**Kick-off: walking robot legs for the treadmill laboratory**

A university locomotion group needs a bipedal walking robot, two legs on a small trunk, to study how birds carry weight cheaply. It runs indoors on the group's treadmill. We build two a year.

What it must do:
- Walk at one full stride a second, in runs of ten minutes, on a fixed pattern of drive commands. No sensor may decide when a leg carries and when it swings.
- Stand on either leg with the knee drives idle.
- Carry 51 N on one foot, three body weights, and yield elastically by a tenth to a fifth of hip height without reaching a hard stop.
- Clear the belt by 30 mm in mid-swing.
- Survive a stalled drive.
- Report every leg joint's angle, each drive's torque and the force in each leg's elastic support.

Limits:
- Hip 240 to 300 mm above the belt when standing.
- At most 260 mm wide over everything, to pass between the treadmill's side rails.
- At most 2.2 kg, with everything that hangs from the laboratory's rail.

What it joins:
- It need not balance itself. A carriage runs fore and aft on an overhead rail. Its mounting face is about 600 mm above the belt and has four M4 holes, 45 mm across the rail and 20 mm along it. The trunk must stay level while it rises and falls.
- 12 V bench supply, 20 A. Controller, fuses and stop button stay beside the treadmill.
- The laboratory's cables end in two 25-way D-sub plugs for sensors and one 9-way plug for supply and an RS-485 bus.

The students will change things constantly. A leg must come off without disturbing the drives, and every adjustment must hold by itself.

We are a prototype workshop that prints plastic and machines small metal parts. There is no budget for moulds, and one technician does all the fitting. Holes far apart in a print can be 0.4 mm out.

The designer's answer:

**Who carries the weight**

The robot weighs about 17 N without its guide, so 51 N on one foot is the case that sizes the leg. I start with a bird's proportions: thigh 80 mm, shank 110, foot segment 80, first digit 40, toe 27. With thigh and foot segment upright and the shank leaning 55 degrees, the hip stands 269 mm above the belt.

The obvious layout is a motor at the knee. A rear bar, parallel to the shank and pinned 30 mm above knee and ankle, keeps the foot segment parallel to the thigh, so the knee sees the load times the shank's horizontal reach. Standing takes 17 N × 90 mm = 1.5 Nm. A bus servo of a size I can hang on this trunk gives 6 Nm stalled but only about 1.2 Nm lastingly. It would overheat just standing, and the brief wants the knee drives idle anyway.

So a spring carries the weight. One tendon runs from a spring on the trunk over hip, knee and ankle. Its arms are 9 mm at the knee and 24 mm at the ankle, 33 mm together. Standing pulls 17 × 90 / 33 = 46 N. At 51 N the leg bends further and the reach grows to about 107 mm, which makes 165 N. Going from 46 to 165 N within 16 mm of travel needs at least 7.4 N/mm. I choose 2 mm wire, 16.5 mm outside, six active coils: 8.9 N/mm. It is 45 mm long when free and 40 mm when standing.

Without friction, 51 N takes nearly 14 mm of the travel. With friction where the cord turns, I expect about 11 mm. A sleeve stops the spring at 16 mm, where it gives 187 N and is still 8 mm short of solid.

**Letting go without a sensor**

The same tendon now blocks the swing. Bending the knee from 144 to 62 degrees takes up 33 mm × 1.43 rad = 47 mm of cord, and the spring has 20 from end to end. A solenoid latch could free it, but something would have to time the latch, and the brief rules that out.

The foot can do it instead. I end the upper tendon on a floating ankle pulley at 24 mm radius. A lower tendon starts on the same pulley at 12 mm and runs to the toe. On the ground the flattened toe holds the lower tendon taut, and the leg is sprung. When the foot folds, it frees 30 mm of lower tendon, which the pulley doubles to 60. That covers the 47 mm, and also the 54 mm at the end of the knee's range.

What folds the foot is a snap joint between foot segment and first digit. It rests on a stop 20 degrees past straight. A release cord from foot segment to toe buckles it once the load leaves the foot. I wind that cord to 45 N with the thigh upright. By my estimate the joint then holds down to about 11 N on the toe, and lets go below about 18 N with the thigh 4 degrees further back and the other foot down. This is the most delicate setting in the robot and must be tested first.

Slack cords must also find their way back. The ankle pulley has keepers 0.5 mm over its rim, half a cord. At the snap joint the tendon falls into a funnel, with a small catch to guide it. Its neck there leaves a 0.45 mm wall round the pin, too thin to print, so that pulley is turned brass.

**Drives**

Each leg has two servos in the trunk, one at the hip and one 45 mm above it with a cord spool for the knee. Motors on the leg would multiply what the hip has to swing.

- Hip: standing, the rear edge of the sole is 67 mm behind the hip, so 17 N asks for 1.14 Nm against 1.2 lasting. At 51 N the arm is about 85 mm and the torque 4.3 Nm against 6 stalled. The thigh swings 63 degrees forward in about a quarter second, on average 250 degrees/s; the servo does 378 unloaded. On a smooth curve the swing peaks at 63 / 0.25 × π/2 = 396, which is more than it has.
- Knee: the cord leaves the spool at 14 mm and turns the knee at 8.5, so the knee gets up to 3.6 Nm and 620 degrees/s. Bending 82 degrees in a quarter second peaks near 515. The cord only flexes; weight and tendon extend. The spool must still pay the cord out, and the present pattern straightens the knee in an eighth of a second: 82 / 0.125 = 656 degrees/s on average, which is too fast.

Each output turns in a sealed 25 × 32 × 4 ball bearing in the side plate. The hip pin has a second support outside the leg, so the hip is not a cantilever. Each servo case hangs on its own output and reacts through a bar load cell: 6 Nm / 45.6 mm = 132 N on a 200 N cell. The same type of cell carries each main spring.

**Keeping the trunk level**

A single boom would tilt the trunk by 6 degrees for every 30 mm it sinks. Two parallel rods, 420 mm long and 40 mm apart, keep it level, and the carriage takes up the fore-and-aft movement. A stalled hip puts 6 Nm / 30 mm = 200 N into the rods, since they slope at 42 degrees, and 225 N once the trunk has sunk 31 mm. An 8 × 1 mm aluminium tube buckles near 530 N.

**Pieces and how they are made**

At two a year the links, frame, plates and larger pulleys are printed in ABS. Milled links would be stiffer, but the bosses, cord posts and keepers come free in a print. A print asks for three things back:

- Pivots are reamed after printing. Each leg joint below the hip is a 3 mm hardened pin, pressed into one link and running in flanged plastic bushes in the other.
- Heavily loaded cords end on steel pins or drums, not on the print. The lower tendon pulls 330 N at the ankle, and its 6 mm pin spreads that over solid plastic.
- Distant holes cannot both locate. Each side plate has a round hole for one frame peg and a slot for the other, 103 mm away. The guide bracket's two dowels, 50 mm apart, still have round holes; one must become a slot.

The rear bar is split, with a spring and 8 mm of travel. In stance it is pushed shut by about (330 × 12 − 51 × 28) / 30 = 84 N.

Each leg has five worm adjusters for its cords. One turn of the worm takes in about 1.3 mm, and the 4.9 degree lead holds by itself. A stalled knee servo pulls 6 Nm / 14 mm = 429 N in its cord, so the small wheels are steel and the worms brass.

**Sensors and leads**

A magnet on each joint pin faces an encoder board: five a leg and one on the guide. A small milled aluminium frame with a strain gauge reads the release cord. Under each 25-way socket a junction board gives every sensor of that side its own keyed plug; the guide's encoder has its own leads at the rail. The leg's harness stays outside the leg, tied to thigh and foot segment, with slack at the joints. Four stalled servos draw 16.4 A. Each has its own supply pin in the 9-way socket, and three pins share the return at 5.5 A each.

**Putting it together**

Servos slide into the frame from the front with their cells and brackets. Then come the deck, hubs, side plates, spools and main springs. Legs are built on the bench and screwed to their hubs; then the hip pins go in and the cords are threaded and set. The guide and the laboratory's plugs come last. To remove a leg, the technician unplugs its leads, frees the main tendon and the knee cord, takes off the hip encoder, draws the hip pin and undoes two screws. The drives stay put.

**Check against the brief**

- Fixed command pattern, no switching sensor: met in the layout. The release load is to be tested.
- One stride a second: not met with the present command pattern. The hip's forward swing takes two thirds of the servo's unloaded speed on average, which leaves too little for speeding up and slowing down. The knee's straightening is too fast for its spool as well. Before release the pattern must spread the hip's swing smoothly over at least 0.3 s, which lowers the peak to 63 / 0.3 × π/2 = 330 degrees/s, and give the knee a quarter second to straighten; the rest of the stride must be fitted to both and tested under load.
- Ten-minute runs: to be tested. The hip has little lasting torque to spare if it stands long on one leg; its heating over a whole stride must be worked out for the new pattern.
- Standing with knee drives idle: by calculation the spring carries the weight, but it isn't shown that the snap joint holds. Its 11 N against 17 N of weight is an estimate, to be tested first.
- 51 N on one foot: to be tested. By calculation the leg shortens by 33 to 42 mm, 12 to 16%, before the stop. The guide is laid out for 31 mm of sinking; nothing stops it there, but the clearance down to 42 mm must be worked out before release and checked on the first build.
- Belt clearance: 30 mm is not shown. With the knee most bent it is about 70 mm, but if the joints move evenly to the present pattern's next position, the toe's tip passes about 2 mm above the belt. The slower pattern must bring the thigh further forward before the knee straightens, or the extensors must lift the toe sooner; then the whole swing is to be checked again.
- Stalled drive: cells and rods have margin; the printed parts are to be tested.
- Measurements: met, with 11 encoders, six cells and two cord gauges.
- Hip height: met, 269 mm in 240 to 300.
- Width: met, about 235 mm of 260 over the hip encoders' leads.
- Mass: about 1.98 kg of 2.2 with guide and plugs, an estimate to be weighed.
- Rail: met. The hole pattern fits, and the face comes at 607 mm when standing.
- Supply and plugs: met, 16.4 A of 20, with two 25-way sockets and one 9-way. The guide's encoder has no way in them; the laboratory must be asked where its lead should end.
- Leg removal: met, by the steps above.
- Self-holding adjustment: met at rest, since tan 4.9° = 0.09 is less than the friction of dry brass on steel. Walking shocks are to be tested; if a worm creeps, it needs a friction washer.

Two weak spots stay open. At hip and toe the cords bend over bare 3 mm pins. Larger sheaves would change the short arms on which the toe's balance depends, so the cords are wear parts. Their life under 330 N must be tested before release; if it is short, sheaves and a new toe balance are needed. And the spring's load cell twists the side plate's printed ear with 187 N × 75 mm = 14 Nm at the stop. I print that plate solid, with a thick root, and will load it before the first walk. The shear across its layers must be worked out before that; if it is too high, the ear must be metal. The model still has the present command pattern, not the slower one.

design.py (build123d, millimetres) builds the pieces and their assembly, and ends with product, the parts list, where each made piece names the folder of its shop programs. Its other words: bodies: what moves as one, the first standing still; joins: how the copies of a body hold; joints: a tree, each at 0 in the pose drawn; stops: copies that meet at the end of a range; loops: pins that close a linkage; couples: gears, screws, belts and cables; springs: their two ends; cables: drawn only; order: each copy with the way it comes from, and how far; show: about six seconds of the product at work; stands: false if it is held, hung or bolted down; mounted: what a wall, door or bench holds; yearly: how many are made in a year; spec: the ratings, loads, sizes and flows of such a product; drives: what moves each axis; balances: it walks, flies, swims or balances. Part 1 of 4:

FILE: design.py
"""BirdBot: a bird-legged biped whose one spring tendon is clutched in and out by the foot.

Flat pieces are built in the side view: X along the link (forward, on the trunk), Y across it, Z to the robot's right.
"""
import math
from functools import cache

from build123d import *


# ---- Skeleton
THIGH, SHANK, FOOT, DIGIT, TOE = 80, 110, 80, 40, 27
CRANK = 30  # offset of the sprung bar from the shank
LEG_Z = 76  # leg plane from the middle
SPOOL_Y = 45  # knee servo above the hip
RIGHT, LEFT = 1, -1
SIDES = {RIGHT: "right", LEFT: "left"}
POSE = {RIGHT: (0, -55, 0, 20, 90), LEFT: (53, 17, 53, 73, 90)}  # segments from straight down, forward positive
HIP_RANGE, KNEE_RANGE, SNAP_RANGE, TOE_RANGE = (-30, 70), (50, 155), (-45, 20), (-90, 100)

# ---- Pivots: a 3 mm pin, pressed into one link, runs in flanged bushes in the other
PIN_D, PIN_GRIP, PIN_RUN = 3, 0.05, 3.1
PIN_PRESS = PIN_D - PIN_GRIP
JOINT_PIN, LONG_PIN, HIP_PIN, CORD_PIN, CROSS_PIN, BAR_DOWEL, PIN_CHAMFER = 30, 35, 40, 18, 16, 20, 0.3  # catalogue lengths
BUSH_BORE, BUSH_D, BUSH_L, BUSH_FLANGE_D, BUSH_FLANGE = 3.05, 4.5, 5, 7.5, 0.75
BUSH_OVER = 0.03  # bushes are sold oversize for a reamed seat
BUSH_SUNK = 0.5  # flanges under the sprung bar
FORK_IN, FORK_OUT = 9.5, 13.5  # cheeks of the outer link
CHEEK = FORK_OUT - FORK_IN
INNER_IN, INNER_OUT = 5.6, 8.6  # cheeks of the inner link
LEAD_IN = 0.3
CORD_D = 1
OVER_PIN = (PIN_D + CORD_D) / 2 + 0.1  # radius of a cord on a bare pin
CLEAR = {2: 2.4, 2.5: 2.7, 3: 3.4, 4: 4.5, 5: 5.5}
TAPPING_D, TAPPING_PILOT = 2.2, 1.7

# ---- Servo, Dynamixel MX-64
SERVO_Z = 25
SERVO_REAR, SERVO_FRONT, SERVO_HALF, SERVO_CORNER = -13, 48.1, 20.1, 7
SERVO_CORE_FRONT, SERVO_CORE_HALF = 42.4, 15.5
SERVO_FLANGE_IN, SERVO_FLANGE_OUT, SERVO_COVER = 13.5, 17, 20.5
SERVO_EYE = (45.6, 11)
SERVO_SEAM_Z, SEAM_W, SEAM_DEPTH = 7, 0.5, 0.3
SERVO_SOCKETS = {1: 22, -1: 8}  # bus sockets in the two narrow sides
SERVO_PLUG, SERVO_PLUG_GRIP = (4, 6, 10), 0.04
SERVO_PIN_D, SERVO_PIN_PRESS, SERVO_PIN = 2.5, 2.47, 35
IDLER_D, IDLER_L = 10, 4
HORN_D, HORN_T, HORN_FACE, HORN_PCD, HORN_BOSS_D, HORN_BOSS = 28, 3.5, 25, 22, 8, 2
HORN_SCREW_L, HORN_SCREW_ROOM = 8, (6.4, 4.4)
HORN_RELIEF = HORN_T + 1  # in the frame's rear wall, 1 mm clear of the turning horn and inner ring
BEARING_BORE, BEARING_D, BEARING_W, BEARING_SHOULDER, BEARING_LIP = 25, 32, 4, 27.2, 30.2  # 6705-2RS

# ---- Bar load cells, 200 N: a stalled servo puts 132 N on its cell, the main spring at its stop 187 N
CELL_L, CELL = 80, 12.7
CELL_HOLES = (20, 35)  # from the middle: M5 at the fixed end, M4 at the free one
CELL_X, CELL_REACH = 27.5, 29  # torque cells: middle ahead of and away from the servo's axis
CELL_WINDOW_D, CELL_WINDOW = 10, 3.8

# ---- Trunk
FRAME_REAR, FRAME_FRONT, FRAME_BOTTOM, FRAME_TOP, FRAME_HALF = -19, 12.5, -41, 86, 50
REAR_WALL, MIDDLE_WALL, FLANGE_T, FLANGE_H, FRAME_WINDOW = 5, 6, 6, 19, (84, 30)
FLOOR_LIP = 3  # the floor runs on under the hip cells, round the heads of their front screws, and ends short of their windows
CELL_ROWS = (-CELL_REACH, SPOOL_Y + CELL_REACH)
MIDDLE_Y = SPOOL_Y / 2
PLATE_T, PLATE_HALF = 5, 25
PLATE_FACE = FRAME_HALF + PLATE_T
PLATE_SCREWS = [(x, y) for y in CELL_ROWS for x in (-8.5, 6.5)] + [(-13.5, MIDDLE_Y)]
PLATE_SCREW_HOLE = 4.8  # M4, ISO 273 coarse, under the heads
PLATE_PEGS, PEG_D, PEG_L = [(-1, y) for y in CELL_ROWS], 3, 2
PEG_HOLE, PEG_DEPTH, PEG_FLOAT = PEG_D + 0.2, PEG_L + 0.6, 1  # the lower peg places the plate; the upper one clocks it, in a slot that takes up the prints' shrinkage
SHELF_LOW, SHELF_TOP = 17, 23.5
FLEXOR_WINDOW = (-1.5, 8.5)  # in the shelf; with the thigh far back the flexor lifts off the hip pin and moves rearward in it
OUTRIGGER_IN = LEG_Z + FORK_OUT + 1
OUTRIGGER_OUT = OUTRIGGER_IN + CHEEK
PLATE_SCREW_WAY = 8.2  # the screws behind the shelf and beside the ear go straight in
HUB_D, HUB_FACE = 29.6, LEG_Z - FORK_OUT
HUB_SCREWS, HUB_SCREW_L = (22.5, 112.5, 247.5, 337.5), 10
THIGH_SCREWS, THIGH_SCREW_R = (75, 285), 11
KEY_HOLES, KEY_HOLE_D = [pose[0] - 90 + angle for pose in POSE.values() for angle in THIGH_SCREWS], 6.4  # the thigh's screws go straight in through the outrigger
HUB_PILOT_D = PIN_D + 0.2  # the hip pin runs on into the hub and centres the thigh
TONGUE, TONGUE_W, TONGUE_H = (-7, 14), 5, 2.6
SPOOL_D, SPOOL_FACE, SPOOL_CORD_R, SPOOL_CORD_Z, SPOOL_SCREW_L = 35, 74.5, 14, 70, 25
SPOOL_GROOVE, SPOOL_HOLE_PITCH = 1.6, 45
SPOOL_ANCHOR, SPOOL_PIN, SPOOL_PIN_HOLE, SPOOL_BLEND = 225, 8, 9, 5  # the flexor's spliced eye lies round a steel pin in the spare hole at this angle, in a bay that blends into the drum
HORN_GRIP = 3  # thread of a screw in the horn
REACTION_REAR, REACTION_FRONT, REACTION_T, REACTION_HALF, REACTION_EAR = 41, 54, 6.5, 13, 6

# ---- Deck, D-sub sockets (IEC 60807: flange, screw centres, shell) and lever terminals
DECK_REAR, DECK_T, DECK_NOTCH_W, DECK_NOTCH_X = -75, 5, 30, -48
DSUB = {25: (53, 47, 38.4), 9: (31, 25, 16.3)}
DSUB_W, DSUB_SHELL_W, DSUB_FLANGE, DSUB_TOP, DSUB_BELOW, JACK_SCREW_L = 12.5, 7.9, 1, 7, 8, 11.5
DSUB_REAR, DSUB_REAR_W = {25: 41.3, 9: 19.3}, 10.7  # the rear shells, which pass through the deck
DSUB_CUT, DSUB_CUT_W = {25: 42.5, 9: 20.5}, 11.4  # standard panel cut-outs
DSUB_PLACES = [(25, -48, -38, 0), (25, -48, 38, 180), (9, -29, 0, 90)]
HOOD_W, HOOD_SHOULDER = 16, 16.5
HOODS = {25: (40, 31, 55), 9: (18, 16, 46)}  # length at the shoulder and the top, height
POWER_ENTRY, POWER_ENTRY_D = 25, 9.5  # side entry of the 9-way hood
TERMINAL, TERMINAL_X, TERMINAL_SEAT, TERMINAL_PITCH = (8.4, 30, 18.6), (-3.3, 5.3), 2, 5.6  # back to back, levers outward
DECK_WIRE_HOLE, DECK_WIRE_D = (-24.5, 21.5), 8
JUNCTION, JUNCTION_T, JUNCTION_R, JUNCTION_HOLE_D = (55, 22), 1.6, 2, 3.2  # a board on the pins of each 25-way socket, under the deck
JUNCTION_PITCH, JUNCTION_ROW = 9, 7.5  # the sensors' sockets, in a row on either side of the pins
ENCODER_PORTS = [(k * JUNCTION_PITCH, JUNCTION_ROW) for k in range(-2, 3)]
BRIDGE_PORTS = [((k + 0.5) * JUNCTION_PITCH, -JUNCTION_ROW) for k in range(-2, 2)]

# ---- Main spring, in axes along it (s, rearward) and across it (t, upward)
SPRING_SLOPE, SPRING_T = 30, -1
EAR_S, EAR_T, EAR_LOW, EAR_TOP, EAR_OUT = 60, 10, 58, 87, 83
EAR_RIB, EAR_RIB_W = 20, 5  # between the screw heads
EAR_ROOT, EAR_SHOULDER, EAR_ROOT_Z = 18, 6, LEG_Z - 5  # a wedge under the screw heads, since the spring twists the ear across its layers
SPRING_CELL_T = EAR_TOP - CELL_L / 2
SEAT_S = EAR_S + CELL
SEAT_D, SEAT_L, SEAT_LIP, SEAT_FOOT, SEAT_TOP = 20, 20, 2, 9, 32
SLIDE_BUSH_D, SLIDE_BUSH_L, SLIDE_BUSH_FLANGE_D, SLIDE_BUSH_FLANGE = 12, 17, 18, 1
MAIN_SPRING = {"outer": 16.5, "wire": 2, "active_coils": 6, "free_length": 45, "fitted_length": 40}  # 8.9 N/mm: 51 N on the toe push it 11 mm further in
SPRING_TRAVEL = (-4, 16)  # from the fitted length to the collar and to the stop, which is 8 mm short of solid
SPRING_IN = {RIGHT: 0, LEFT: SPRING_TRAVEL[0]}  # the lifted leg's tendon is slack
RELAXED_SPRING = {**MAIN_SPRING, "fitted_length": MAIN_SPRING["fitted_length"] - SPRING_IN[LEFT]}  # the same spring, against its collar
STOP_D, STOP_WALL, STOP_L = 12, 0.9, MAIN_SPRING["fitted_length"] - SPRING_TRAVEL[1]  # sleeve inside the spring
SPRING_S = SEAT_S + SEAT_L + SLIDE_BUSH_FLANGE
CAP_S = SPRING_S + MAIN_SPRING["fitted_length"]
TUBE_D, TUBE_BORE, TUBE_L, TUBE_IN_CAP = 10, 8, 86, 14
COLLAR_D, COLLAR_L, COLLAR_BORE = 14, 5, TUBE_D + 0.05
CAP_L, CAP_LOW, CAP_TOP, CAP_NOTCH = 26, -10, 22, 13
CAP_WHEEL, CAP_AXLE, CAP_PIN_X, CAP_EYE, CAP_EYE_D = (19.5, 16), 30, 9, (20.5, -1.5), 2
LINER_D, LINER_BORE, LINER_WAY, LINER_L, LINER_X, LINER_Y = 3, 2, 3.2, 4.5, CAP_PIN_X + 2, 3.5  # keeps the tendon off the edge of the tube
CAP_PLUG_D, CAP_PLUG_T, CAP_PLUG_SPIGOT, CAP_PLUG_L, CAP_PLUG_GRIP, CAP_PLUG_EDGE = 16, 1.6, 7, 2.4, 0.06, 0.6

# ---- Cord adjusters: a self-locking worm turns a wheel with a drum
# A stalled knee servo pulls 429 N and bends one tooth with 190 MPa, so the wheel is of blackened steel, not of plastic
MODULE, TEETH, SHIFT, BACKLASH, HELIX = 0.7, 15, 0.2, 0.15, 4.9
WORM_D, WORM_ROOT, WORM_L, WORM_LEAD, WORM_TIP, WORM_CENTRES = 9.6, 6.4, 10.8, 2.2, 0.46, 9.5
WHEEL_W, KNOT_BAY, DRUM_D, DRUM_L, DRUM_FLANGE_D, DRUM_FLANGE = 5.5, 2.7, 5, 4.3, 8.8, 1
DRUM_START = -(WHEEL_W / 2 + KNOT_BAY + DRUM_FLANGE)
DRUM_END = DRUM_START - DRUM_L - DRUM_FLANGE
ANCHOR_D, ANCHOR_R = 1.2, 3.2  # the cord goes through the middle flange and is knotted in the open bay beside the teeth, with the wheel in place
END_PLAY, JOURNAL_D, WORM_WAY = 0.2, 5.6, 120

# ---- Leg
THIGH_W, THIGH_DISC_D, THIGH_WEB, THIGH_WEB_X, THIGH_BOSS_D = 15, 30, 3, 20, 8
THIGH_DOUBLER, THIGH_DOUBLER_T = (9, 44), 3  # inside the cheek that carries the hip torque
SHANK_REAR, SHANK_FRONT, SHANK_DISC_D, SHANK_DRUM_Z, SHANK_BOSS_Z = -7.5, 8.5, 22, -2.2, 3.4
SHANK_WHEELS, SHANK_WHEEL_Y = [36 + 18.5 * k for k in range(3)], 13.5
LUGS_FROM, LUGS_TO, LUG_LOW, LUG_CENTRE = 18, 81, 6, 9
SHANK_POSTS, POST_Y, POST_D = (45.25, 63.75, 80.5), -2, 4  # cord guides
FLEXOR_PIN = (23.5, LUG_LOW)  # a steel pin, bedded in the corner of the first lug, turns the flexor to its drum
AXLE = 65  # through all four lugs
KNEE_ARM = 90  # the knee encoder's arm, from the shank's axis
KNEE_PULLEY_D, KNEE_PULLEY_Z, KNEE_CORD_R = 24, (-1.9, 3.1), 9
FLEXOR_R, FLEXOR_GROOVE, FLEXOR_LANES = 8.5, (-INNER_IN, -3.3), (-5, -3.9)  # the two ends of its full turn lie side by side
ANKLE_PULLEY_D, ANKLE_STEP_D, ANKLE_DISC, ANKLE_HUB, ANKLE_FACE = 54, 32, 2, 4.7, 5.2
ANKLE_CORD_R, LOWER_CORD_R, EXTENSOR_R = 24, 12, 17
LOWER_GROOVE, EXTENSOR_GROOVE, FLARE = (ANKLE_DISC, 3.8), (-4.2, -ANKLE_DISC), 0.3
LOWER_LANE, EXTENSOR_LANES = sum(LOWER_GROOVE) / 2, (-3.65, -2.55)  # the two extensors lie side by side
# The main tendons' spliced eyes pull 167 and 334 N on steel pins under 51 N on the toe; each pin has its radius, angle, size, length and outer end
ANCHORS = {"Upper anchor": (22.5, 0, 4, 6, ANKLE_DISC), "Lower anchor": (11.5, 180, 6, 10, ANKLE_FACE)}
EYE_ROOM, EYE_BLEND, ANCHOR_BOSS_D = CORD_D + 0.2, 0.5, 7  # under each pin the groove's floor is flat, and blends into the drum with half of its radius
SPARE_HOLES, SPARE_D, SPARE_PITCH = {"Upper anchor": (21, 5), "Lower anchor": (8.5, 3)}, 2, 60  # radius and number; they keep clear of the grooves' floors and blends
ANKLE_TURN = 355  # the pulley's turn on the foot segment; both tendons then lie under their keepers all through the stride
KEEPER_GAP = CORD_D / 2  # over a rim, too narrow for a slack cord
BAR_IN, BAR_OUT, BAR_SEAM, UPPER_BAR_W, LOWER_BAR_W = 13.9, 16.9, 66, 15, 12
YOKE_L, YOKE_FRONT, BAR_SPRING_Y, BAR_DOWEL_Z, BAR_TRAVEL = 8, 1.5, -3.5, 9, 8
BAR_SPRING = {"outer": 8, "wire": 1.2, "active_coils": 11.5, "free_length": 35.5, "fitted_length": 34}  # 5.9 N/mm
BAR_SPRING_X = BAR_SEAM - YOKE_L - BAR_SPRING["fitted_length"]
SLEEVE_D, SLEEVE_WALL, SLEEVE_L = 5, 0.4, BAR_SEAM - BAR_SPRING_X - BAR_TRAVEL
FOOT_W, FOOT_POST, FOOT_POST_D = 14, (69, 1.5), 5
KEEPER_ANGLE, KEEPER_STRIP, KEEPER_STRIP_T = 16, (26, 40.5, 11), 2  # a post on two strips shuts the extensors' groove; the shank's last post does so on the other side
KEEPER_BRIDGE = (-FOOT_W / 2, -2.7)  # across the crank, it shuts the grooves of both main tendons
HOUSING_X, HOUSING_FROM, HOUSING_TO, HOUSING_H, HOUSING_FLOOR = 34, -15.5, 6.5, 15.7, 3
HOUSING_SCREWS, HOUSING_BOSS, HOUSING_LIP, HOUSING_CORD_X, HOUSING_CORD_D = [(-9.5, y) for y in (-3.3, 3.3)], 2.8, 1.6, -6, 4
EYELET_X, EYELET_BOSS_D, EYELET_SEAT = HOUSING_X - 5, 9, 5.05  # a ceramic eyelet turns the release cord from its adjuster into the fork
EYELET_BORE, EYELET_D, EYELET_L, EYELET_FLANGE_D, EYELET_FLANGE, EYELET_MOUTHS = 2, 5, 7, 7, 1, (1, 2)
BUCKLE_X, BUCKLE_L, BUCKLE_REAR, BUCKLE_FRONT, BUCKLE_T, BUCKLE_PAD = 53.5, 25, -6.5, 10, 3.5, 0.5
BUCKLE_POSTS, BUCKLE_POST_D, BUCKLE_POST_H = ((-9.5, -1), (0, -2), (9.5, -1)), 3.5, 3.5
BUCKLE_GUARD, BUCKLE_GAP = (-2.5, 0), 0.4  # a rib over the posts keeps the slack cord in its weave, and doesn't touch them
BUCKLE_SLOT_X, BUCKLE_SLOT_W, BUCKLE_SPINE, BUCKLE_R = 4.5, 4, 3, 2
BUCKLE_SCREWS = [(-9.5, y) for y in (-4.5, 4.5)]  # one end only is clamped, so that the cheek's bending and warmth don't strain it
BUCKLE_HOLES = [(way * x, y) for way in (1, -1) for x, y in BUCKLE_SCREWS]  # either end, for either leg
BUCKLE_STEADY, BUCKLE_FLOAT = BUCKLE_HOLES[-1], 1  # the screw at the other end is only snug, and floats in a slot
GAUGE = (9, 2.5, 3.2)
DIGIT_SLOT, DIGIT_END_D, DIGIT_WEB, DIGIT_ANCHOR = 5.2, 15, (13, 27, -0.5, 3), (9.2, 2)
HORN_REACH, FRONT_HORN, REAR_HORN, HORN_ROOT = 9, 5, 3.4, 0.8  # the two stops of the snap joint; the front one bears the stance, and is thicker for its layers
CRADLE, CRADLE_H = (3.5, 3), 0.8  # holds the snap pulley on the axis until the pin is in
TOE_H, TOE_HALF, TOE_WALL, TOE_FLOOR, TOE_NOSE_R, TOE_CORNER, TOE_PINS = 15, 9.1, 3, 2.5, 7, 3, (10, 20)
TOE_LANE, TOE_LANE_W, TOE_COMB = 3.2, 2, 4  # a comb round the pins holds the main tendon's eye in the middle, and those of the other cords beside it
TOE_SLOT_W, TOE_SLOT_END = 2 * TOE_LANE + TOE_LANE_W, TOE_PINS[1] + 2  # floor and sole are open up to the pins, so that the cords can leave the folded toe
SOLE_FROM, SOLE_T, SOLE_R = 9, 1, TOE_CORNER
SNAP_CORD_R, SNAP_MAIN_R, SNAP_PULLEY_D, SNAP_PULLEY_Z = 5, 2.5, 11.4, (-5, 3.1)
SNAP_LANE = round(LOWER_LANE * (DIGIT + TOE_PINS[1]) / (FOOT + DIGIT + TOE_PINS[1]), 1)  # on the main tendon's straight line from the ankle to the toe's front pin
SNAP_NECK, SNAP_FUNNEL = (SNAP_LANE - EYE_ROOM / 2, SNAP_LANE + EYE_ROOM / 2), (-1.1, 2.7)  # the main tendon's groove at its root and at the rim
SNAP_GROOVE, SNAP_MOUTH, RELEASE_LANE = EXTENSOR_GROOVE, (-4.6, -1.6), -3.5  # that of the release cord and the extensors
CATCH_RING_D, CATCH_REAR, CATCH_W, CATCH_FINGER, CATCH_RUN, CATCH_ANGLE, CATCH_RANGE = 10, 17, 6, 3, 3.2, 260, (-10, 30)
CATCH_Z, CATCH_ROOM = (3.2, 5), SNAP_PULLEY_D + 0.8
CATCH_FINGERS = (-(CATCH_ROOM + CATCH_FINGER) / 2, CATCH_REAR - CATCH_FINGER / 2)
CATCH_WINDOWS = ((-0.8, 2.5), (-4.1, -1.7))  # for the main tendon and the release cord, each narrower than the mouth of its groove

# ---- Encoders
MAGNET_D, MAGNET_H, CARRIER_D, CARRIER_GRIP, CARRIER_BORE = 6, 2.5, 8.2, 2, 3.05
CARRIER_FLANGE_D, CARRIER_FLANGE = 9.6, 2.5  # shut in between link and holder, it keeps the pin in
PIN_PROUD = JOINT_PIN - 2 * FORK_OUT
HOLDER_W, HOLDER_TAIL, HOLDER_H, HOLDER_ROOM = 14, 13, 8.4, 10.6
HOLDER_SHOULDER, PAD_FROM, PAD_H = 3.9, 7.4, 1.6  # the holder sits against a pad on the link, which lengthens its threads
HOLDER_SCREWS = [(10, y) for y in (-4, 4)]
BOARD_T, BOARD_HOLE_D, BOARD_R = 1, 2.4, 1
SOCKET_X, SOCKET, BRIDGE_SOCKET = -1.5, (2.9, 7, 6.3), (2.9, 6, 6.3)
THIGH_TIE, FOOT_TIE, HARNESS_TIE_W, TIED_Z = 27, 45, 2.5, 16  # ties that hold the harness to the outer cheeks

# ---- Parallelogram guide
GUIDE_X, GUIDE_Y, GUIDE_PITCH, GUIDE_L, GUIDE_SLOPE = -35.5, 2.5, 40, 420, 42
BRACKET_REAR, BRACKET_BACK, BRACKET_END = -47, 6, 11
BRACKET_SCREWS = [(MIDDLE_Y + y, z) for y in (-10, 10) for z in (-5.5, 5.5)]
BRACKET_DOWELS = [MIDDLE_Y + y for y in (-25, 25)]
ROD_D, ROD_WALL, ROD_END_W, ROD_END_L, ROD_START, ROD_PIN_X = 8, 1, 14, 32, 10, 24
ROD_L = GUIDE_L - 2 * ROD_START
HEAD_TOP, HEAD_T, HEAD_REAR, HEAD_FRONT, HEAD_HALF, HEAD_R = 54, 6, -62, 18, 28, 10
TETHER_D, TETHER_AT, POWER_D, POWER_AT, TIES, TIE_W = 7, (6.6, 3.6), 5.5, (12.4, 0), (205, 295, 330), 3.6
BUS_D, BUS_AT = 3, (11.6, 4.3)
CARRIAGE, CARRIAGE_X = (20, 45), -25  # M4 pattern of an MGW15C carriage on the overhead rail

LOW = (Align.CENTER, Align.CENTER, Align.MIN)
CHEEKS = (Plane.XY.offset(FORK_IN), Plane.XY.offset(-FORK_OUT))
UP, DOWN = (0, 0, 1), (0, 0, -1)


def polar(r, angle, about=(0, 0)):
    return about[0] + r * math.cos(math.radians(angle)), about[1] + r * math.sin(math.radians(angle))


def slant(s, t):
    """A point of the trunk from its place along and across the main spring."""
    return polar(t, 90 - SPRING_SLOPE, polar(s, 180 - SPRING_SLOPE))


def tangent(point, r, turn):
    """Where a line from the point touches the circle about the origin, on its left (1) or right (-1)."""
    return polar(r, math.degrees(math.atan2(point[1], point[0]) + turn * math.acos(r / math.hypot(*point))))


def block(xs, ys, zs, mode=Mode.ADD):
    with Locations((min(xs), min(ys), min(zs))):
        Box(*(abs(b - a) for a, b in (xs, ys, zs)), align=Align.MIN, mode=mode)


def boss(at, along, d, length, mode=Mode.ADD):
    with Locations(Plane(at, z_dir=along)):
        Cylinder(d / 2, length, align=LOW, mode=mode)


def sink(at, along, d, depth):
    """A 90 degree countersink or lead-in, d across at its mouth."""
    with Locations(Plane(at, z_dir=along)):
        Cone(d / 2, d / 2 - depth, depth, align=LOW, mode=Mode.SUBTRACT)


def bore(at, along, d, depth, lead=0):
    boss(at, along, d, depth, Mode.SUBTRACT)
    if lead:
        sink(at, along, d + 2 * lead, lead)


def pivot(x, y, d, half):
    """A hole in line through both cheeks, with a lead-in on either face."""
    bore((x, y, half), DOWN, d, 2 * half, LEAD_IN)
    sink((x, y, -half), UP, d + 2 * LEAD_IN, LEAD_IN)


def bush_seats(x, y):
    """Seats in both cheeks of a fork for bushes whose flanges lie inside it."""
    for way in (1, -1):
        bore((x, y, way * FORK_IN), (0, 0, way), BUSH_D, CHEEK, LEAD_IN)


def sunk_bush_seats(x):
    for way in (1, -1):
        bore((x, 0, way * FORK_OUT), (0, 0, -way), BUSH_FLANGE_D + 0.3, BUSH_SUNK)
        bore((x, 0, way * (FORK_OUT - BUSH_SUNK)), (0, 0, -way), BUSH_D, BUSH_L - BUSH_FLANGE + 0.3, LEAD_IN)


def holder_screws(x, y, angle):
    return [polar(across, angle + 90, polar(along, angle, (x, y))) for along, across in HOLDER_SCREWS]


def holder_pilots(x, y, angle, face, depth=CHEEK):
    for spot in holder_screws(x, y, angle):
        bore((*spot, face), DOWN, TAPPING_PILOT, depth)


def holder_seat(x, y, angle, face, depth=CHEEK):
    with Locations(Location((*polar(PAD_FROM, angle, (x, y)), face), (0, 0, angle))):
        Box(HOLDER_TAIL - PAD_FROM, HOLDER_W, PAD_H, align=(Align.MIN, Align.CENTER, Align.MIN))
    holder_pilots(x, y, angle, face + PAD_H, depth + PAD_H)


def tie_way(x):
    """Lets the harness's tie through a web, under the outer cheek."""
    block((x - HARNESS_TIE_W / 2 - 0.3, x + HARNESS_TIE_W / 2 + 0.3), (-THIGH_WEB, THIGH_WEB), (FORK_IN - 1.5, FORK_IN), Mode.SUBTRACT)


def worm_room(x, y):
    """The room of a worm under the wheel at x, y, the slanted way by which it goes in, and the bearings of its two screw heads."""
    room = WORM_D + 4 * END_PLAY
    boss((x, y - WORM_CENTRES, -INNER_IN), UP, room, 2 * INNER_IN, Mode.SUBTRACT)
    with Locations(Location((x, y - WORM_CENTRES, 0), (0, 0, WORM_WAY))):
        Box(WORM_CENTRES, room, 2 * INNER_IN, align=(Align.MIN, Align.CENTER, Align.CENTER), mode=Mode.SUBTRACT)
    pivot(x, y - WORM_CENTRES, JOURNAL_D, INNER_OUT)


def wheel_span(x):
    return x + DRUM_END - END_PLAY, x + WHEEL_W / 2 + END_PLAY


def groove(r, z, rim, half):
    """Section of a cord groove from its lower to its upper edge; r is the radius of the cord's middle."""
    root = r - CORD_D / 2
    return [(rim, z - half), (root, z - CORD_D / 2), (root, z + CORD_D / 2), (rim, z + half)]


def turned(points):
    with BuildPart() as part:
        with BuildSketch(Plane.XZ):
            Polygon(*points, align=None)
        revolve(axis=Axis.Z)
    return part.part


def tube(d, bore_d, length):
    with BuildPart() as part:
        with BuildSketch():
            Circle(d / 2)
            Circle(bore_d / 2, mode=Mode.SUBTRACT)
        extrude(amount=length)
    return part.part


# ======== Trunk
def make_frame():
    wall = FRAME_REAR + REAR_WALL
    floor, roof = CELL_ROWS[0] - CELL / 2, CELL_ROWS[1] + CELL / 2
    depth, width = (FRAME_REAR, FRAME_FRONT), (-FRAME_HALF, FRAME_HALF)
    with BuildPart() as frame:
        block((FRAME_REAR, wall), (FRAME_BOTTOM, FRAME_TOP), width)
        block((FRAME_REAR, FRAME_FRONT + FLOOR_LIP), (FRAME_BOTTOM, floor), width)
        block(depth, (roof, FRAME_TOP), width)
        with BuildSketch():  # middle wall, with a fork for the servos' idlers
            Polygon((wall, floor), (FRAME_FRONT, floor), (FRAME_FRONT, roof), (wall, roof), align=None)
            with Locations((FRAME_FRONT, 0), (FRAME_FRONT, SPOOL_Y)):
                SlotCenterToCenter(2 * FRAME_FRONT, IDLER_D + 0.4, mode=Mode.SUBTRACT)
                Rectangle(IDLER_D / 2 + 4, IDLER_D / 2 + 4, rotation=45, mode=Mode.SUBTRACT)
            with Locations((0, MIDDLE_Y), (0, -MIDDLE_Y), (0, SPOOL_Y + MIDDLE_Y)):
                SlotOverall(18, 10, rotation=90, mode=Mode.SUBTRACT)
        extrude(amount=MIDDLE_WALL / 2, both=True)
        for way in (1, -1):
            face, inward = way * FRAME_HALF, (0, 0, -way)
            for ys in ((FRAME_BOTTOM, FRAME_BOTTOM + FLANGE_H), (FRAME_TOP - FLANGE_H, FRAME_TOP)):
                block(depth, ys, (face, face - way * FLANGE_T))
            boss((*PLATE_SCREWS[-1], face), inward, 10, FLANGE_T + 2)
            for spot in PLATE_SCREWS:
                bore((*spot, face), inward, 5, FLANGE_T + 2, LEAD_IN)
            for spot in PLATE_PEGS:
                boss((*spot, face), (0, 0, way), PEG_D, PEG_L)
            for y in (0, SPOOL_Y):
                bore((0, y, face), inward, BEARING_LIP, HORN_RELIEF)
            for hole in CELL_HOLES:
                bore((CELL_X - hole, FRAME_TOP, way * SERVO_Z), (0, -1, 0), CLEAR[5], FRAME_TOP - roof)
                bore((CELL_X - hole, FRAME_BOTTOM, way * SERVO_Z), (0, 1, 0), CLEAR[5], floor - FRAME_BOTTOM)
                sink((CELL_X - hole, FRAME_BOTTOM, way * SERVO_Z), (0, 1, 0), 11.2, 3.1)
            for row in CELL_ROWS:  # ways for the cells' leads and plugs
                bore((FRAME_REAR, row, way * SERVO_Z), (1, 0, 0), 7, REAR_WALL, LEAD_IN)
            with BuildSketch(Plane.YZ.offset(FRAME_REAR)):
                with Locations((MIDDLE_Y, way * SERVO_Z)):
                    RectangleRounded(*FRAME_WINDOW, 5)
            extrude(amount=REAR_WALL, mode=Mode.SUBTRACT)
        for y, z in BRACKET_SCREWS:
            bore((FRAME_REAR, y, z), (1, 0, 0), 4, REAR_WALL, LEAD_IN)
        for y in BRACKET_DOWELS:
            bore((FRAME_REAR, y, 0), (1, 0, 0), PIN_PRESS, REAR_WALL + 2, LEAD_IN)
    return frame.part


@cache
def make_side_plate_right():
    outline = [(FRAME_REAR, FRAME_BOTTOM), (FRAME_FRONT, FRAME_BOTTOM), (PLATE_HALF, -2), (PLATE_HALF, SPOOL_Y + 2), (FRAME_FRONT, FRAME_TOP + 1),
               slant(EAR_S - 14, EAR_TOP), slant(EAR_S, EAR_TOP), slant(EAR_S, EAR_LOW + 4), (-PLATE_HALF, SPOOL_Y + 2), (-PLATE_HALF, 0)]
    corners = [(x, SHELF_LOW) for x in (-PLATE_HALF, PLATE_HALF)]
    along, across = Vector(*slant(1, 0)), Vector(*slant(0, 1))
    rib = [(0, 0), (EAR_RIB, 0), (0, EAR_OUT - PLATE_FACE - 2)]
    root = [(0, 0), (EAR_ROOT, 0), (EAR_SHOULDER, EAR_ROOT_Z - PLATE_FACE), (0, EAR_ROOT_Z - PLATE_FACE)]
    with BuildPart() as plate:
        for section, t, wide in ((rib, SPRING_CELL_T + sum(CELL_HOLES) / 2, EAR_RIB_W), (root, (EAR_LOW + EAR_TOP) / 2, EAR_TOP - EAR_LOW)):  # before the ear, and cut back to the plate's outline
            with BuildSketch(Plane((*slant(EAR_S - EAR_T, t), PLATE_FACE), x_dir=along * -1, z_dir=across * -1)):
                Polygon(*section, align=None)
            extrude(amount=wide / 2, both=True)
        with BuildSketch(Plane.XY.offset(FRAME_HALF)) as side:
            Polygon(*outline, align=None)
        extrude(amount=EAR_OUT - FRAME_HALF, mode=Mode.INTERSECT)
        extrude(side.sketch, amount=PLATE_T)
        block((-PLATE_HALF, PLATE_HALF), (SHELF_LOW, SHELF_TOP), (PLATE_FACE, OUTRIGGER_OUT))
        with BuildSketch(Plane.XY.offset(OUTRIGGER_IN)):  # outrigger for the outer end of the hip pin
            Polygon(corners[0], tangent(corners[0], THIGH_W / 2, 1), tangent(corners[1], THIGH_W / 2, -1), corners[1], align=None)
            Circle(THIGH_W / 2)
        extrude(amount=CHEEK)
        for s, top in ((EAR_S, EAR_OUT), (EAR_S + 1, LEG_Z - CELL / 2 - 0.1)):  # ear for the spring's cell, and its ledge
            with BuildSketch(Plane.XY.offset(FRAME_HALF)):
                Polygon(slant(EAR_S - EAR_T, EAR_LOW), slant(EAR_S - EAR_T, EAR_TOP), slant(s, EAR_TOP), slant(s, EAR_LOW), align=None)
            extrude(amount=top - FRAME_HALF)
        block((-PLATE_HALF, PLATE_HALF), (slant(EAR_S, EAR_TOP)[1] - 0.8, 2 * FRAME_TOP), (FRAME_HALF, EAR_OUT), Mode.SUBTRACT)  # blunts the top corner
        for hole in CELL_HOLES:
            bore((*slant(EAR_S, SPRING_CELL_T + hole), LEG_Z), along * -1, CLEAR[5], EAR_T)
        for y in (0, SPOOL_Y):
            bore((0, y, FRAME_HALF), UP, BEARING_D, BEARING_W, LEAD_IN)
            bore((0, y, FRAME_HALF), UP, BEARING_LIP, PLATE_T)
        for spot in PLATE_SCREWS:
            bore((*spot, FRAME_HALF), UP, PLATE_SCREW_HOLE, PLATE_T)
            bore((*spot, PLATE_FACE), UP, PLATE_SCREW_WAY, OUTRIGGER_OUT - PLATE_FACE)
        bore((*PLATE_PEGS[0], FRAME_HALF), UP, PEG_HOLE, PEG_DEPTH, LEAD_IN)
        with BuildSketch(Plane.XY.offset(FRAME_HALF)):  # slot for the upper peg, in line with the lower one
            with Locations(PLATE_PEGS[1]):
                SlotCenterToCenter(PEG_FLOAT, PEG_HOLE, rotation=90)
        extrude(amount=PEG_DEPTH, mode=Mode.SUBTRACT)
        chamfer(plate.edges(Select.LAST).group_by(Axis.Z)[0], LEAD_IN)
        x = PLATE_SCREWS[-1][0]
        block((x - 4.5, x + 4.5), (SHELF_LOW, SHELF_TOP), (PLATE_FACE, LEG_Z + 4), Mode.SUBTRACT)
        block(FLEXOR_WINDOW, (SHELF_LOW, SHELF_TOP), (SPOOL_CORD_Z - 2.5, SPOOL_CORD_Z + 3.5), Mode.SUBTRACT)  # flexor cord
        bore((0, 0, OUTRIGGER_IN), UP, BUSH_D, CHEEK, LEAD_IN)
        holder_seat(0, 0, 90, OUTRIGGER_OUT)
        for angle in KEY_HOLES:
            bore((*polar(THIGH_SCREW_R, angle), OUTRIGGER_IN), UP, KEY_HOLE_D, CHEEK + PAD_H)
    return plate.part


def make_side_plate_left():
    return mirror(make_side_plate_right(), Plane.XY)


def make_deck():
    """Built lying: X forward, Y to the left, Z up."""
    long, wide, _ = TERMINAL
    with BuildPart() as deck:
        with BuildSketch() as plan:
            with Locations((DECK_REAR, 0)):
                Rectangle(FRAME_FRONT - DECK_REAR, 2 * FRAME_HALF, align=(Align.MIN, Align.CENTER))
                SlotOverall(2 * (DECK_NOTCH_X - DECK_REAR), DECK_NOTCH_W, mode=Mode.SUBTRACT)
            fillet([v for v in plan.vertices().group_by(Axis.X)[0] if abs(v.Y) < FRAME_HALF - 1], 10)
            for ways, x, y, angle in DSUB_PLACES:
                with Locations(Location((x, y, 0), (0, 0, angle))):
                    RectangleRounded(DSUB_CUT[ways], DSUB_CUT_W, 1, mode=Mode.SUBTRACT)
                    SlotCenterToCenter(DSUB[ways][1], CLEAR[3], mode=Mode.SUBTRACT)
            for way in (1, -1):
                with Locations(*[(CELL_X - hole, way * SERVO_Z) for hole in CELL_HOLES]):
                    Circle(CLEAR[5] / 2, mode=Mode.SUBTRACT)
                with Locations((DECK_WIRE_HOLE[0], way * DECK_WIRE_HOLE[1])):
                    Circle(DECK_WIRE_D / 2, mode=Mode.SUBTRACT)
        extrude(amount=DECK_T)
        block((TERMINAL_X[0] - 6, TERMINAL_X[1] + 6), (-wide / 2 - 2, wide / 2 + 2), (DECK_T, DECK_T + 7))  # nest of the terminals
        block((TERMINAL_X[0] - long / 2 - 0.1, TERMINAL_X[1] + long / 2 + 0.1), (-wide / 2 - 0.1, wide / 2 + 0.1), (DECK_T + TERMINAL_SEAT, DECK_T + 7), Mode.SUBTRACT)
    return deck.part


def make_junction_board():
    with BuildPart() as board:
        with BuildSketch():
            RectangleRounded(*JUNCTION, JUNCTION_R)
            with GridLocations(DSUB[25][1], 0, 2, 1):
                Circle(JUNCTION_HOLE_D / 2, mode=Mode.SUBTRACT)
        extrude(amount=JUNCTION_T)
    return board.part


def make_reaction_bracket():
    """Ties the servo's front corner to the free end of its torque cell; built about the servo's axis."""
    top = CELL_REACH - CELL / 2
    x, y = SERVO_EYE
    with BuildPart() as bracket:
        block((REACTION_REAR, REACTION_FRONT), (top - REACTION_T, top), (-REACTION_HALF, REACTION_HALF))
        with BuildSketch(Plane.XY.offset(REACTION_HALF - REACTION_EAR), Plane.XY.offset(-REACTION_HALF)) as ear:
            Polygon((SERVO_CORE_FRONT + 0.4, y - 3.5), (REACTION_FRONT, y - 3.5), (REACTION_FRONT, top), (SERVO_CORE_FRONT + 0.4, top), align=None)
            fillet(ear.vertices().group_by(Axis.Y)[0].sort_by(Axis.X)[-1], 6)
        extrude(amount=REACTION_EAR)
        pivot(x, y, SERVO_PIN_PRESS, REACTION_HALF)
        seat = (CELL_X + CELL_HOLES[0], top - REACTION_T, 0)
        bore(seat, (0, 1, 0), CLEAR[4], REACTION_T)
        sink(seat, (0, 1, 0), 9, 2.5)
    return bracket.part


def horn_seat(angles, length, head):
    """Pilot for the horn's boss and ways for the screws, which lie open to the bearing's bore along the neck."""
    bore((0, 0, 0), UP, HORN_BOSS_D + 0.2, HORN_BOSS + 0.4, LEAD_IN)
    bore((0, 0, 0), UP, *HORN_SCREW_ROOM)
    for angle in angles:
        bore((*polar(HORN_PCD / 2, angle), 0), UP, CLEAR[2.5], length)
        bore((*polar(HORN_PCD / 2, angle), head), UP, 4.9, length - head)
        with Locations(Location((*polar(HORN_PCD / 2 + 1, angle), 0), (0, 0, angle))):
            Box(2, CLEAR[2.5], BEARING_W, align=LOW, mode=Mode.SUBTRACT)


NECK = [(0, 0), (BEARING_BORE / 2 - LEAD_IN, 0), (BEARING_BORE / 2, LEAD_IN), (BEARING_BORE / 2, BEARING_W), (BEARING_SHOULDER / 2, BEARING_W), (BEARING_SHOULDER / 2, PLATE_T + 0.4)]


def make_hip_hub():
    length = HUB_FACE - FRAME_HALF
    with BuildPart() as hub:
        with BuildSketch(Plane.XZ):
            Polygon(*NECK, (HUB_D / 2, PLATE_T + 1.6), (HUB_D / 2, length), (0, length), align=None)
        revolve(axis=Axis.Z)
        horn_seat(HUB_SCREWS, length, HUB_SCREW_L - HORN_GRIP)
        block((TONGUE[0] - 0.1, HUB_D / 2), (-TONGUE_W / 2 - 0.1, TONGUE_W / 2 + 0.1), (length - TONGUE_H - 0.3, length), Mode.SUBTRACT)
        for angle in THIGH_SCREWS:
            bore((*polar(THIGH_SCREW_R, angle), length), DOWN, 4, 5.5, LEAD_IN)
        floor, pin_end = length - TONGUE_H - 0.3, OUTRIGGER_OUT + PIN_PROUD - HIP_PIN - FRAME_HALF
        bore((0, 0, floor), DOWN, HUB_PILOT_D, floor - pin_end + END_PLAY, LEAD_IN)
    return hub.part


SPOOL_EYE, BAY_ENDS = polar(HORN_PCD / 2, SPOOL_ANCHOR), [SPOOL_ANCHOR + way * SPOOL_HOLE_PITCH for way in (-1, 1)]
BAY_BLENDS = [polar(SPOOL_CORD_R - CORD_D / 2 - SPOOL_BLEND, angle) for angle in BAY_ENDS]


def make_knee_spool():
    length, cord, root = SPOOL_FACE - FRAME_HALF, SPOOL_CORD_Z - FRAME_HALF, SPOOL_CORD_R - CORD_D / 2
    low, top = cord - SPOOL_GROOVE / 2, cord + SPOOL_GROOVE / 2
    with BuildPart() as spool:
        with BuildSketch(Plane.XZ):
            Polygon(*NECK, (BEARING_SHOULDER / 2, cord - 5), (root + 3, cord - 5), (root + 3, cord - 3.8), (root, low), (root, top),
                    (SPOOL_D / 2, top), (SPOOL_D / 2, length - 0.5), (SPOOL_D / 2 - 0.5, length), (0, length), align=None)
        revolve(axis=Axis.Z)
        horn_seat(range(0, 360, 90), length, SPOOL_SCREW_L - HORN_GRIP)
        bore((0, 0, 0), UP, HORN_SCREW_ROOM[0], length)
        bore((0, 0, length), DOWN, 10, 8)
        sink((0, 0, length - 8), DOWN, 10, (10 - HORN_SCREW_ROOM[0]) / 2)
        with Locations((0, 0, length)):  # spare holes, one of which takes the anchor pin
            with PolarLocations(HORN_PCD / 2, 4, SPOOL_HOLE_PITCH):
                Hole(CLEAR[2.5] / 2, 6)
        bore((*SPOOL_EYE, length), DOWN, PIN_PRESS, SPOOL_PIN_HOLE, LEAD_IN)
        with BuildSketch(Plane.XY.offset(low)):  # bay for the eye, alike both ways for either leg
            Polygon(SPOOL_EYE, BAY_BLENDS[0], *(polar(SPOOL_D, angle) for angle in BAY_ENDS), BAY_BLENDS[1], align=None)
            with Locations(SPOOL_EYE):
                Circle(math.dist(SPOOL_EYE, BAY_BLENDS[0]) - SPOOL_BLEND)
            with Locations(*BAY_BLENDS):
                Circle(SPOOL_BLEND, mode=Mode.SUBTRACT)
        extrude(amount=SPOOL_GROOVE, mode=Mode.SUBTRACT)
    return spool.part


# ======== Main spring
def make_spring_seat():
    """Built about the spring's axis, X rearward from the face of the cell."""
    with BuildPart() as seat:
        with BuildSketch(Plane.YZ.offset(-SEAT_LIP)) as barrel:
            Rectangle(SEAT_D, SEAT_D)
            fillet(barrel.vertices().group_by(Axis.X)[0], SEAT_D / 2 - 2)
        extrude(amount=SEAT_LIP + SEAT_L)
        with BuildSketch(Plane.YZ.offset(-SEAT_LIP)) as foot:
            Rectangle(SEAT_TOP, SEAT_D, align=(Align.MIN, Align.CENTER))
            fillet(foot.vertices().group_by(Axis.X)[-1], 3)
        extrude(amount=SEAT_LIP + SEAT_FOOT)
        block((-SEAT_LIP, 0), (EAR_TOP - CELL_L - SPRING_T - 0.2, SEAT_TOP), (-CELL / 2 - 0.1, CELL / 2 + 0.1), Mode.SUBTRACT)
        bore((SEAT_L, 0, 0), (-1, 0, 0), SLIDE_BUSH_D, SEAT_L + SEAT_LIP, LEAD_IN)
        for hole in CELL_HOLES:
            bore((0, SPRING_CELL_T - hole - SPRING_T, 0), (1, 0, 0), CLEAR[4], SEAT_FOOT)
            bore((SEAT_FOOT, SPRING_CELL_T - hole - SPRING_T, 0), (1, 0, 0), 7.6, SEAT_L)
    return seat.part

def make_spring_cap():
    x, y = CAP_WHEEL
    start, end = wheel_span(x)
    with BuildPart() as cap:
        with BuildSketch() as side:
            Polygon((0, CAP_LOW), (CAP_L, CAP_LOW), (CAP_L, CAP_TOP), (0, CAP_TOP), align=None)
            fillet(side.vertices(), 1)
            Polygon((start, CAP_TOP), (start, CAP_NOTCH + 4), (start + 6, CAP_NOTCH), (end, CAP_NOTCH), (end, CAP_TOP), align=None, mode=Mode.SUBTRACT)
        extrude(amount=INNER_OUT, both=True)
        block((start, end), (y - 8, CAP_TOP), (-INNER_IN, INNER_IN), Mode.SUBTRACT)
        worm_room(x, y)
        bore((0, y, 0), (1, 0, 0), PIN_PRESS, CAP_L, LEAD_IN)
        bore((0, 0, 0), (1, 0, 0), TUBE_D + 0.2, TUBE_IN_CAP, LEAD_IN)
        bore((CAP_L, 0, 0), (-1, 0, 0), CAP_PLUG_SPIGOT, CAP_L, LEAD_IN)
        bore((LINER_X, 0, 0), (0, 1, 0), LINER_WAY, y - 7)
        pivot(CAP_PIN_X, 0, PIN_PRESS, INNER_OUT)
        pivot(*CAP_EYE, CAP_EYE_D, INNER_OUT)
        for way in (1, -1):
            bore((CAP_PIN_X, 0, way * INNER_OUT), (0, 0, -way), 7, 0.6)
    return cap.part


def make_cap_plug():
    """Closes the hole through which the tendon is threaded; it is pushed in last, and prised out to change the tendon."""
    r, spigot = CAP_PLUG_D / 2, (CAP_PLUG_SPIGOT + CAP_PLUG_GRIP) / 2
    return turned([(0, -CAP_PLUG_L), (spigot - LEAD_IN, -CAP_PLUG_L), (spigot, LEAD_IN - CAP_PLUG_L), (spigot, 0), (r, 0), (r, CAP_PLUG_T - CAP_PLUG_EDGE), (r - CAP_PLUG_EDGE, CAP_PLUG_T), (0, CAP_PLUG_T)])


TUBE_PIN_Z, TUBE_LINER_Z = (TUBE_L - TUBE_IN_CAP + x for x in (CAP_PIN_X, LINER_X))


def make_spring_tube():
    with BuildPart() as guide:
        Cylinder(TUBE_D / 2, TUBE_L, align=LOW)
        chamfer(guide.edges().filter_by(GeomType.CIRCLE), LEAD_IN)
        bore((0, 0, 0), UP, TUBE_BORE, TUBE_L)
        bore((-TUBE_D / 2, 0, TUBE_PIN_Z), (1, 0, 0), PIN_D, TUBE_D)
        bore((0, 0, TUBE_LINER_Z), (0, 1, 0), LINER_WAY, TUBE_D)
    return guide.part


def make_tube_collar():
    with BuildPart() as collar:
        Cylinder(COLLAR_D / 2, COLLAR_L, align=LOW)
        bore((0, 0, 0), UP, COLLAR_BORE, COLLAR_L)
        chamfer(collar.edges().filter_by(GeomType.CIRCLE).group_by(Axis.Z)[-1], LEAD_IN)
    return collar.part


def make_spring_stop():
    """Lies against the cap, guides the spring, and lands on the slide bush before the coils meet."""
    return tube(STOP_D, STOP_D - 2 * STOP_WALL, STOP_L)


def coil(spring):
    return tube(spring["outer"], spring["outer"] - 2 * spring["wire"], spring["fitted_length"])


def make_main_spring():
    return coil(MAIN_SPRING)


def make_relaxed_main_spring():
    return coil(RELAXED_SPRING)


# ======== Adjusters
def make_worm():
    flank = (WORM_D / 2 + 0.2 - WORM_ROOT / 2) * math.tan(math.radians(20))
    with BuildPart() as thread:
        with BuildLine() as turn:
            Helix(WORM_LEAD, WORM_LEAD, WORM_ROOT / 2)
        with BuildSketch(Plane.XZ):
            Polygon((WORM_ROOT / 2, -WORM_TIP / 2), (WORM_D / 2 + 0.2, -WORM_TIP / 2 - flank), (WORM_D / 2 + 0.2, WORM_TIP / 2 + flank), (WORM_ROOT / 2, WORM_TIP / 2), align=None)
        sweep(path=turn.line, is_frenet=True)
    with BuildPart() as worm:
        Cylinder(WORM_D / 2, WORM_L, rotation=(0, 0, 100))
        chamfer(worm.edges().filter_by(GeomType.CIRCLE), 1)
        for k in range(-3, 3):
            with Locations((0, 0, k * WORM_LEAD)):
                add(thread.part, mode=Mode.SUBTRACT)
        Hole(PIN_D / 2)  # M3
    return worm.part


WHEEL_PITCH_R = MODULE * TEETH / 2 / math.cos(math.radians(HELIX))
WHEEL_TIP_R, WHEEL_ROOT_R = WHEEL_PITCH_R + MODULE * (1 + SHIFT), WHEEL_PITCH_R - MODULE * (1.25 - SHIFT)


def make_worm_wheel():
    pressure = math.radians(20)
    base = WHEEL_PITCH_R * math.cos(pressure)
    twist = math.degrees(WHEEL_W * math.tan(math.radians(HELIX)) / WHEEL_PITCH_R)
    thick = MODULE * (math.pi / 2 + 2 * SHIFT * math.tan(pressure)) - BACKLASH

    def half(r):
        roll = math.acos(min(base / r, 1))
        return math.degrees(thick / 2 / WHEEL_PITCH_R + math.tan(pressure) - pressure - math.tan(roll) + roll)

    with BuildSketch(Plane.XY.offset(-WHEEL_W / 2)) as teeth:
        with BuildLine():
            for k in range(TEETH):
                middle, pitch = 360 * k / TEETH - twist / 2, 360 / TEETH
                flanks = [[polar(r, middle + way * half(r)) for r in (WHEEL_ROOT_R, WHEEL_PITCH_R, WHEEL_TIP_R)] for way in (-1, 1)]
                ThreePointArc(*flanks[0])
                ThreePointArc(flanks[0][-1], polar(WHEEL_TIP_R, middle), flanks[1][-1])
                ThreePointArc(*flanks[1][::-1])
                ThreePointArc(flanks[1][0], polar(WHEEL_ROOT_R, middle + pitch / 2), polar(WHEEL_ROOT_R, middle + pitch - half(WHEEL_ROOT_R)))
        make_face()
    with BuildPart() as wheel:
        add(Solid.extrude_linear_with_rotation(teeth.sketch.face(), (0, 0, 0), (0, 0, WHEEL_W), twist))
        boss((0, 0, DRUM_END), UP, DRUM_D, -WHEEL_W / 2 - DRUM_END)
        for z in (DRUM_END, DRUM_START):
            boss((0, 0, z), UP, DRUM_FLANGE_D, DRUM_FLANGE)
        bore((0, 0, WHEEL_W / 2), DOWN, PIN_RUN, WHEEL_W / 2 - DRUM_END, LEAD_IN)
        bore((-ANCHOR_R, 0, DRUM_END), UP, ANCHOR_D, DRUM_L + 2 * DRUM_FLANGE)
    return wheel.part


def make_adjuster_housing():
    """Carries the release cord's adjuster on the inner cheek of the foot segment; built about its wheel."""
    start, end = wheel_span(0)
    with BuildPart() as housing:
        with BuildSketch(Plane.YZ.offset(HOUSING_FROM)) as section:
            Polygon((-HOUSING_H - HOUSING_LIP, -INNER_OUT), (4.5, -INNER_OUT), (4.5, INNER_OUT), (-HOUSING_H - HOUSING_LIP, INNER_OUT), align=None)
            fillet(section.vertices().group_by(Axis.X)[-1], 3)
        extrude(amount=HOUSING_TO - HOUSING_FROM)
        block((HOUSING_FROM, HOUSING_TO), (-HOUSING_H - HOUSING_LIP, -HOUSING_H), (-FOOT_W / 2 - 0.1, FOOT_W / 2 + 0.1), Mode.SUBTRACT)
        block((start, end), (-3.5, 4.5), (-INNER_OUT, INNER_OUT), Mode.SUBTRACT)
        block((start, end), (HOUSING_FLOOR - HOUSING_H, 0), (-INNER_IN, INNER_IN), Mode.SUBTRACT)
        worm_room(0, 0)
        bore((HOUSING_FROM, 0, 0), (1, 0, 0), PIN_PRESS, HOUSING_TO - HOUSING_FROM, LEAD_IN)
        for x, z in HOUSING_SCREWS:
            bore((x, -HOUSING_H, z), (0, 1, 0), CLEAR[2], HOUSING_FLOOR)
        bore((HOUSING_CORD_X, -HOUSING_H, 0), (0, 1, 0), HOUSING_CORD_D, HOUSING_FLOOR + 1)
    return housing.part


# ======== Leg
def make_thigh():
    with BuildPart() as thigh:
        with BuildSketch(CHEEKS[0]):
            with Locations((THIGH / 2, 0)):
                SlotCenterToCenter(THIGH, THIGH_W)
        extrude(amount=CHEEK)
        with BuildSketch(CHEEKS[1]) as inner:
            with Locations((THIGH / 2, 0)):
                SlotCenterToCenter(THIGH, THIGH_W)
            Circle(THIGH_DISC_D / 2)
            fillet([v for v in inner.vertices() if 0 < v.X < THIGH_DISC_D / 2], 10)
        extrude(amount=CHEEK)
        with BuildSketch():
            with Locations(((THIGH_WEB_X + THIGH - CRANK) / 2, 0)):
                SlotCenterToCenter(THIGH - CRANK - THIGH_WEB_X, THIGH_WEB)
            with Locations((THIGH - CRANK, 0)):
                Circle(THIGH_BOSS_D / 2)
        extrude(amount=FORK_IN, both=True)
        block(THIGH_DOUBLER, (-THIGH_W / 2, THIGH_W / 2), (-FORK_IN, THIGH_DOUBLER_T - FORK_IN))
        tie_way(THIGH_TIE)
        block(TONGUE, (-TONGUE_W / 2, TONGUE_W / 2), (-FORK_OUT - TONGUE_H, -FORK_OUT))
        bore((0, 0, FORK_OUT), DOWN, PIN_PRESS, 2 * FORK_OUT + TONGUE_H, LEAD_IN)
        pivot(THIGH, 0, PIN_PRESS, FORK_OUT)
        bore((THIGH - CRANK, 0, FORK_OUT), DOWN, BUSH_D, 2 * FORK_OUT)
        sunk_bush_seats(THIGH - CRANK)
        for angle in THIGH_SCREWS:
            bore((*polar(THIGH_SCREW_R, angle), -FORK_OUT), UP, CLEAR[3], CHEEK)
    return thigh.part


@cache
def make_shank_right():
    with BuildPart() as shank:
        with BuildSketch(Plane.XY.offset(INNER_IN), Plane.XY.offset(-INNER_OUT)):
            Polygon((0, SHANK_REAR), (SHANK, SHANK_REAR), (SHANK, -SHANK_REAR), (LUGS_TO, SHANK_FRONT), (0, SHANK_FRONT), align=None)
            with Locations((SHANK, 0)):
                Circle(-SHANK_REAR)
        extrude(amount=INNER_OUT - INNER_IN)
        boss((0, 0, SHANK_BOSS_Z), UP, SHANK_DISC_D, INNER_OUT - SHANK_BOSS_Z)
        with BuildSketch(Plane.XZ):  # drum of the knee flexor
            rim, root, (low, top) = SHANK_DISC_D / 2, FLEXOR_R - CORD_D / 2, FLEXOR_GROOVE
            Polygon((0, -INNER_OUT), (rim, -INNER_OUT), (rim, low), (root, low), (root, top), (rim, top), (rim, SHANK_DRUM_Z), (0, SHANK_DRUM_Z), align=None)
        revolve(axis=Axis.Z)
        with BuildSketch(Plane.XY.offset(SHANK_BOSS_Z)):  # ear under the encoder's arm
            Rectangle(HOLDER_TAIL, HOLDER_W, rotation=KNEE_ARM, align=(Align.MIN, Align.CENTER))
        extrude(amount=INNER_OUT - SHANK_BOSS_Z)
        with BuildSketch(Plane.YZ.offset(LUGS_FROM)):  # lugs of the adjusters' axle
            with Locations((LUG_CENTRE, 0)):
                Circle(INNER_OUT)
                Rectangle(2 * INNER_OUT, 2 * INNER_OUT, align=(Align.MAX, Align.CENTER), mode=Mode.SUBTRACT)
                Rectangle(LUG_CENTRE - LUG_LOW, 2 * INNER_OUT, align=(Align.MAX, Align.CENTER))
        extrude(amount=LUGS_TO - LUGS_FROM)
        for x in SHANK_WHEELS:
            block(wheel_span(x), (SHANK_FRONT, 2 * SHANK_WHEEL_Y), (-INNER_OUT, INNER_OUT), Mode.SUBTRACT)
            block(wheel_span(x), (0, SHANK_FRONT), (-INNER_IN, INNER_IN), Mode.SUBTRACT)
            worm_room(x, SHANK_WHEEL_Y)
        for x in SHANK_POSTS:
            boss((x, POST_Y, -INNER_IN), UP, POST_D, 2 * INNER_IN)
        bore((LUGS_TO, SHANK_WHEEL_Y, 0), (-1, 0, 0), PIN_PRESS, LUGS_TO - LUGS_FROM, LEAD_IN)
        pivot(0, 0, BUSH_D, INNER_OUT)
        pivot(SHANK, 0, PIN_PRESS, INNER_OUT)
        pivot(*FLEXOR_PIN, PIN_PRESS, INNER_OUT)
        holder_pilots(0, 0, KNEE_ARM, INNER_OUT, INNER_OUT - SHANK_BOSS_Z)
    return shank.part


def make_shank_left():
    return mirror(make_shank_right(), Plane.XY)


BAR_CHEEKS = (Plane.XY.offset(BAR_IN), Plane.XY.offset(-BAR_OUT))


def make_upper_bar():
    with BuildPart() as bar:
        with BuildSketch(*BAR_CHEEKS):
            Rectangle(BAR_SEAM, UPPER_BAR_W, align=(Align.MIN, Align.CENTER))
            Circle(UPPER_BAR_W / 2)
        extrude(amount=BAR_OUT - BAR_IN)
        block((BAR_SEAM - YOKE_L, BAR_SEAM), (-UPPER_BAR_W / 2, YOKE_FRONT), (-BAR_IN, BAR_IN))
        for way in (1, -1):  # ribs that stiffen the cheeks where the thigh doesn't reach
            block((BAR_SPRING_X + 8, BAR_SEAM), (-UPPER_BAR_W / 2, 2 - UPPER_BAR_W / 2), (way * BAR_IN, way * (BAR_DOWEL_Z - 2.5)))
        pivot(0, 0, PIN_PRESS, BAR_OUT)
        bore((BAR_SEAM, BAR_SPRING_Y, 0), (-1, 0, 0), SLEEVE_D + 0.05, YOKE_L, LEAD_IN)
        for z in (-BAR_DOWEL_Z, BAR_DOWEL_Z):
            bore((BAR_SEAM, BAR_SPRING_Y, z), (-1, 0, 0), PIN_RUN, YOKE_L, LEAD_IN)
    return bar.part
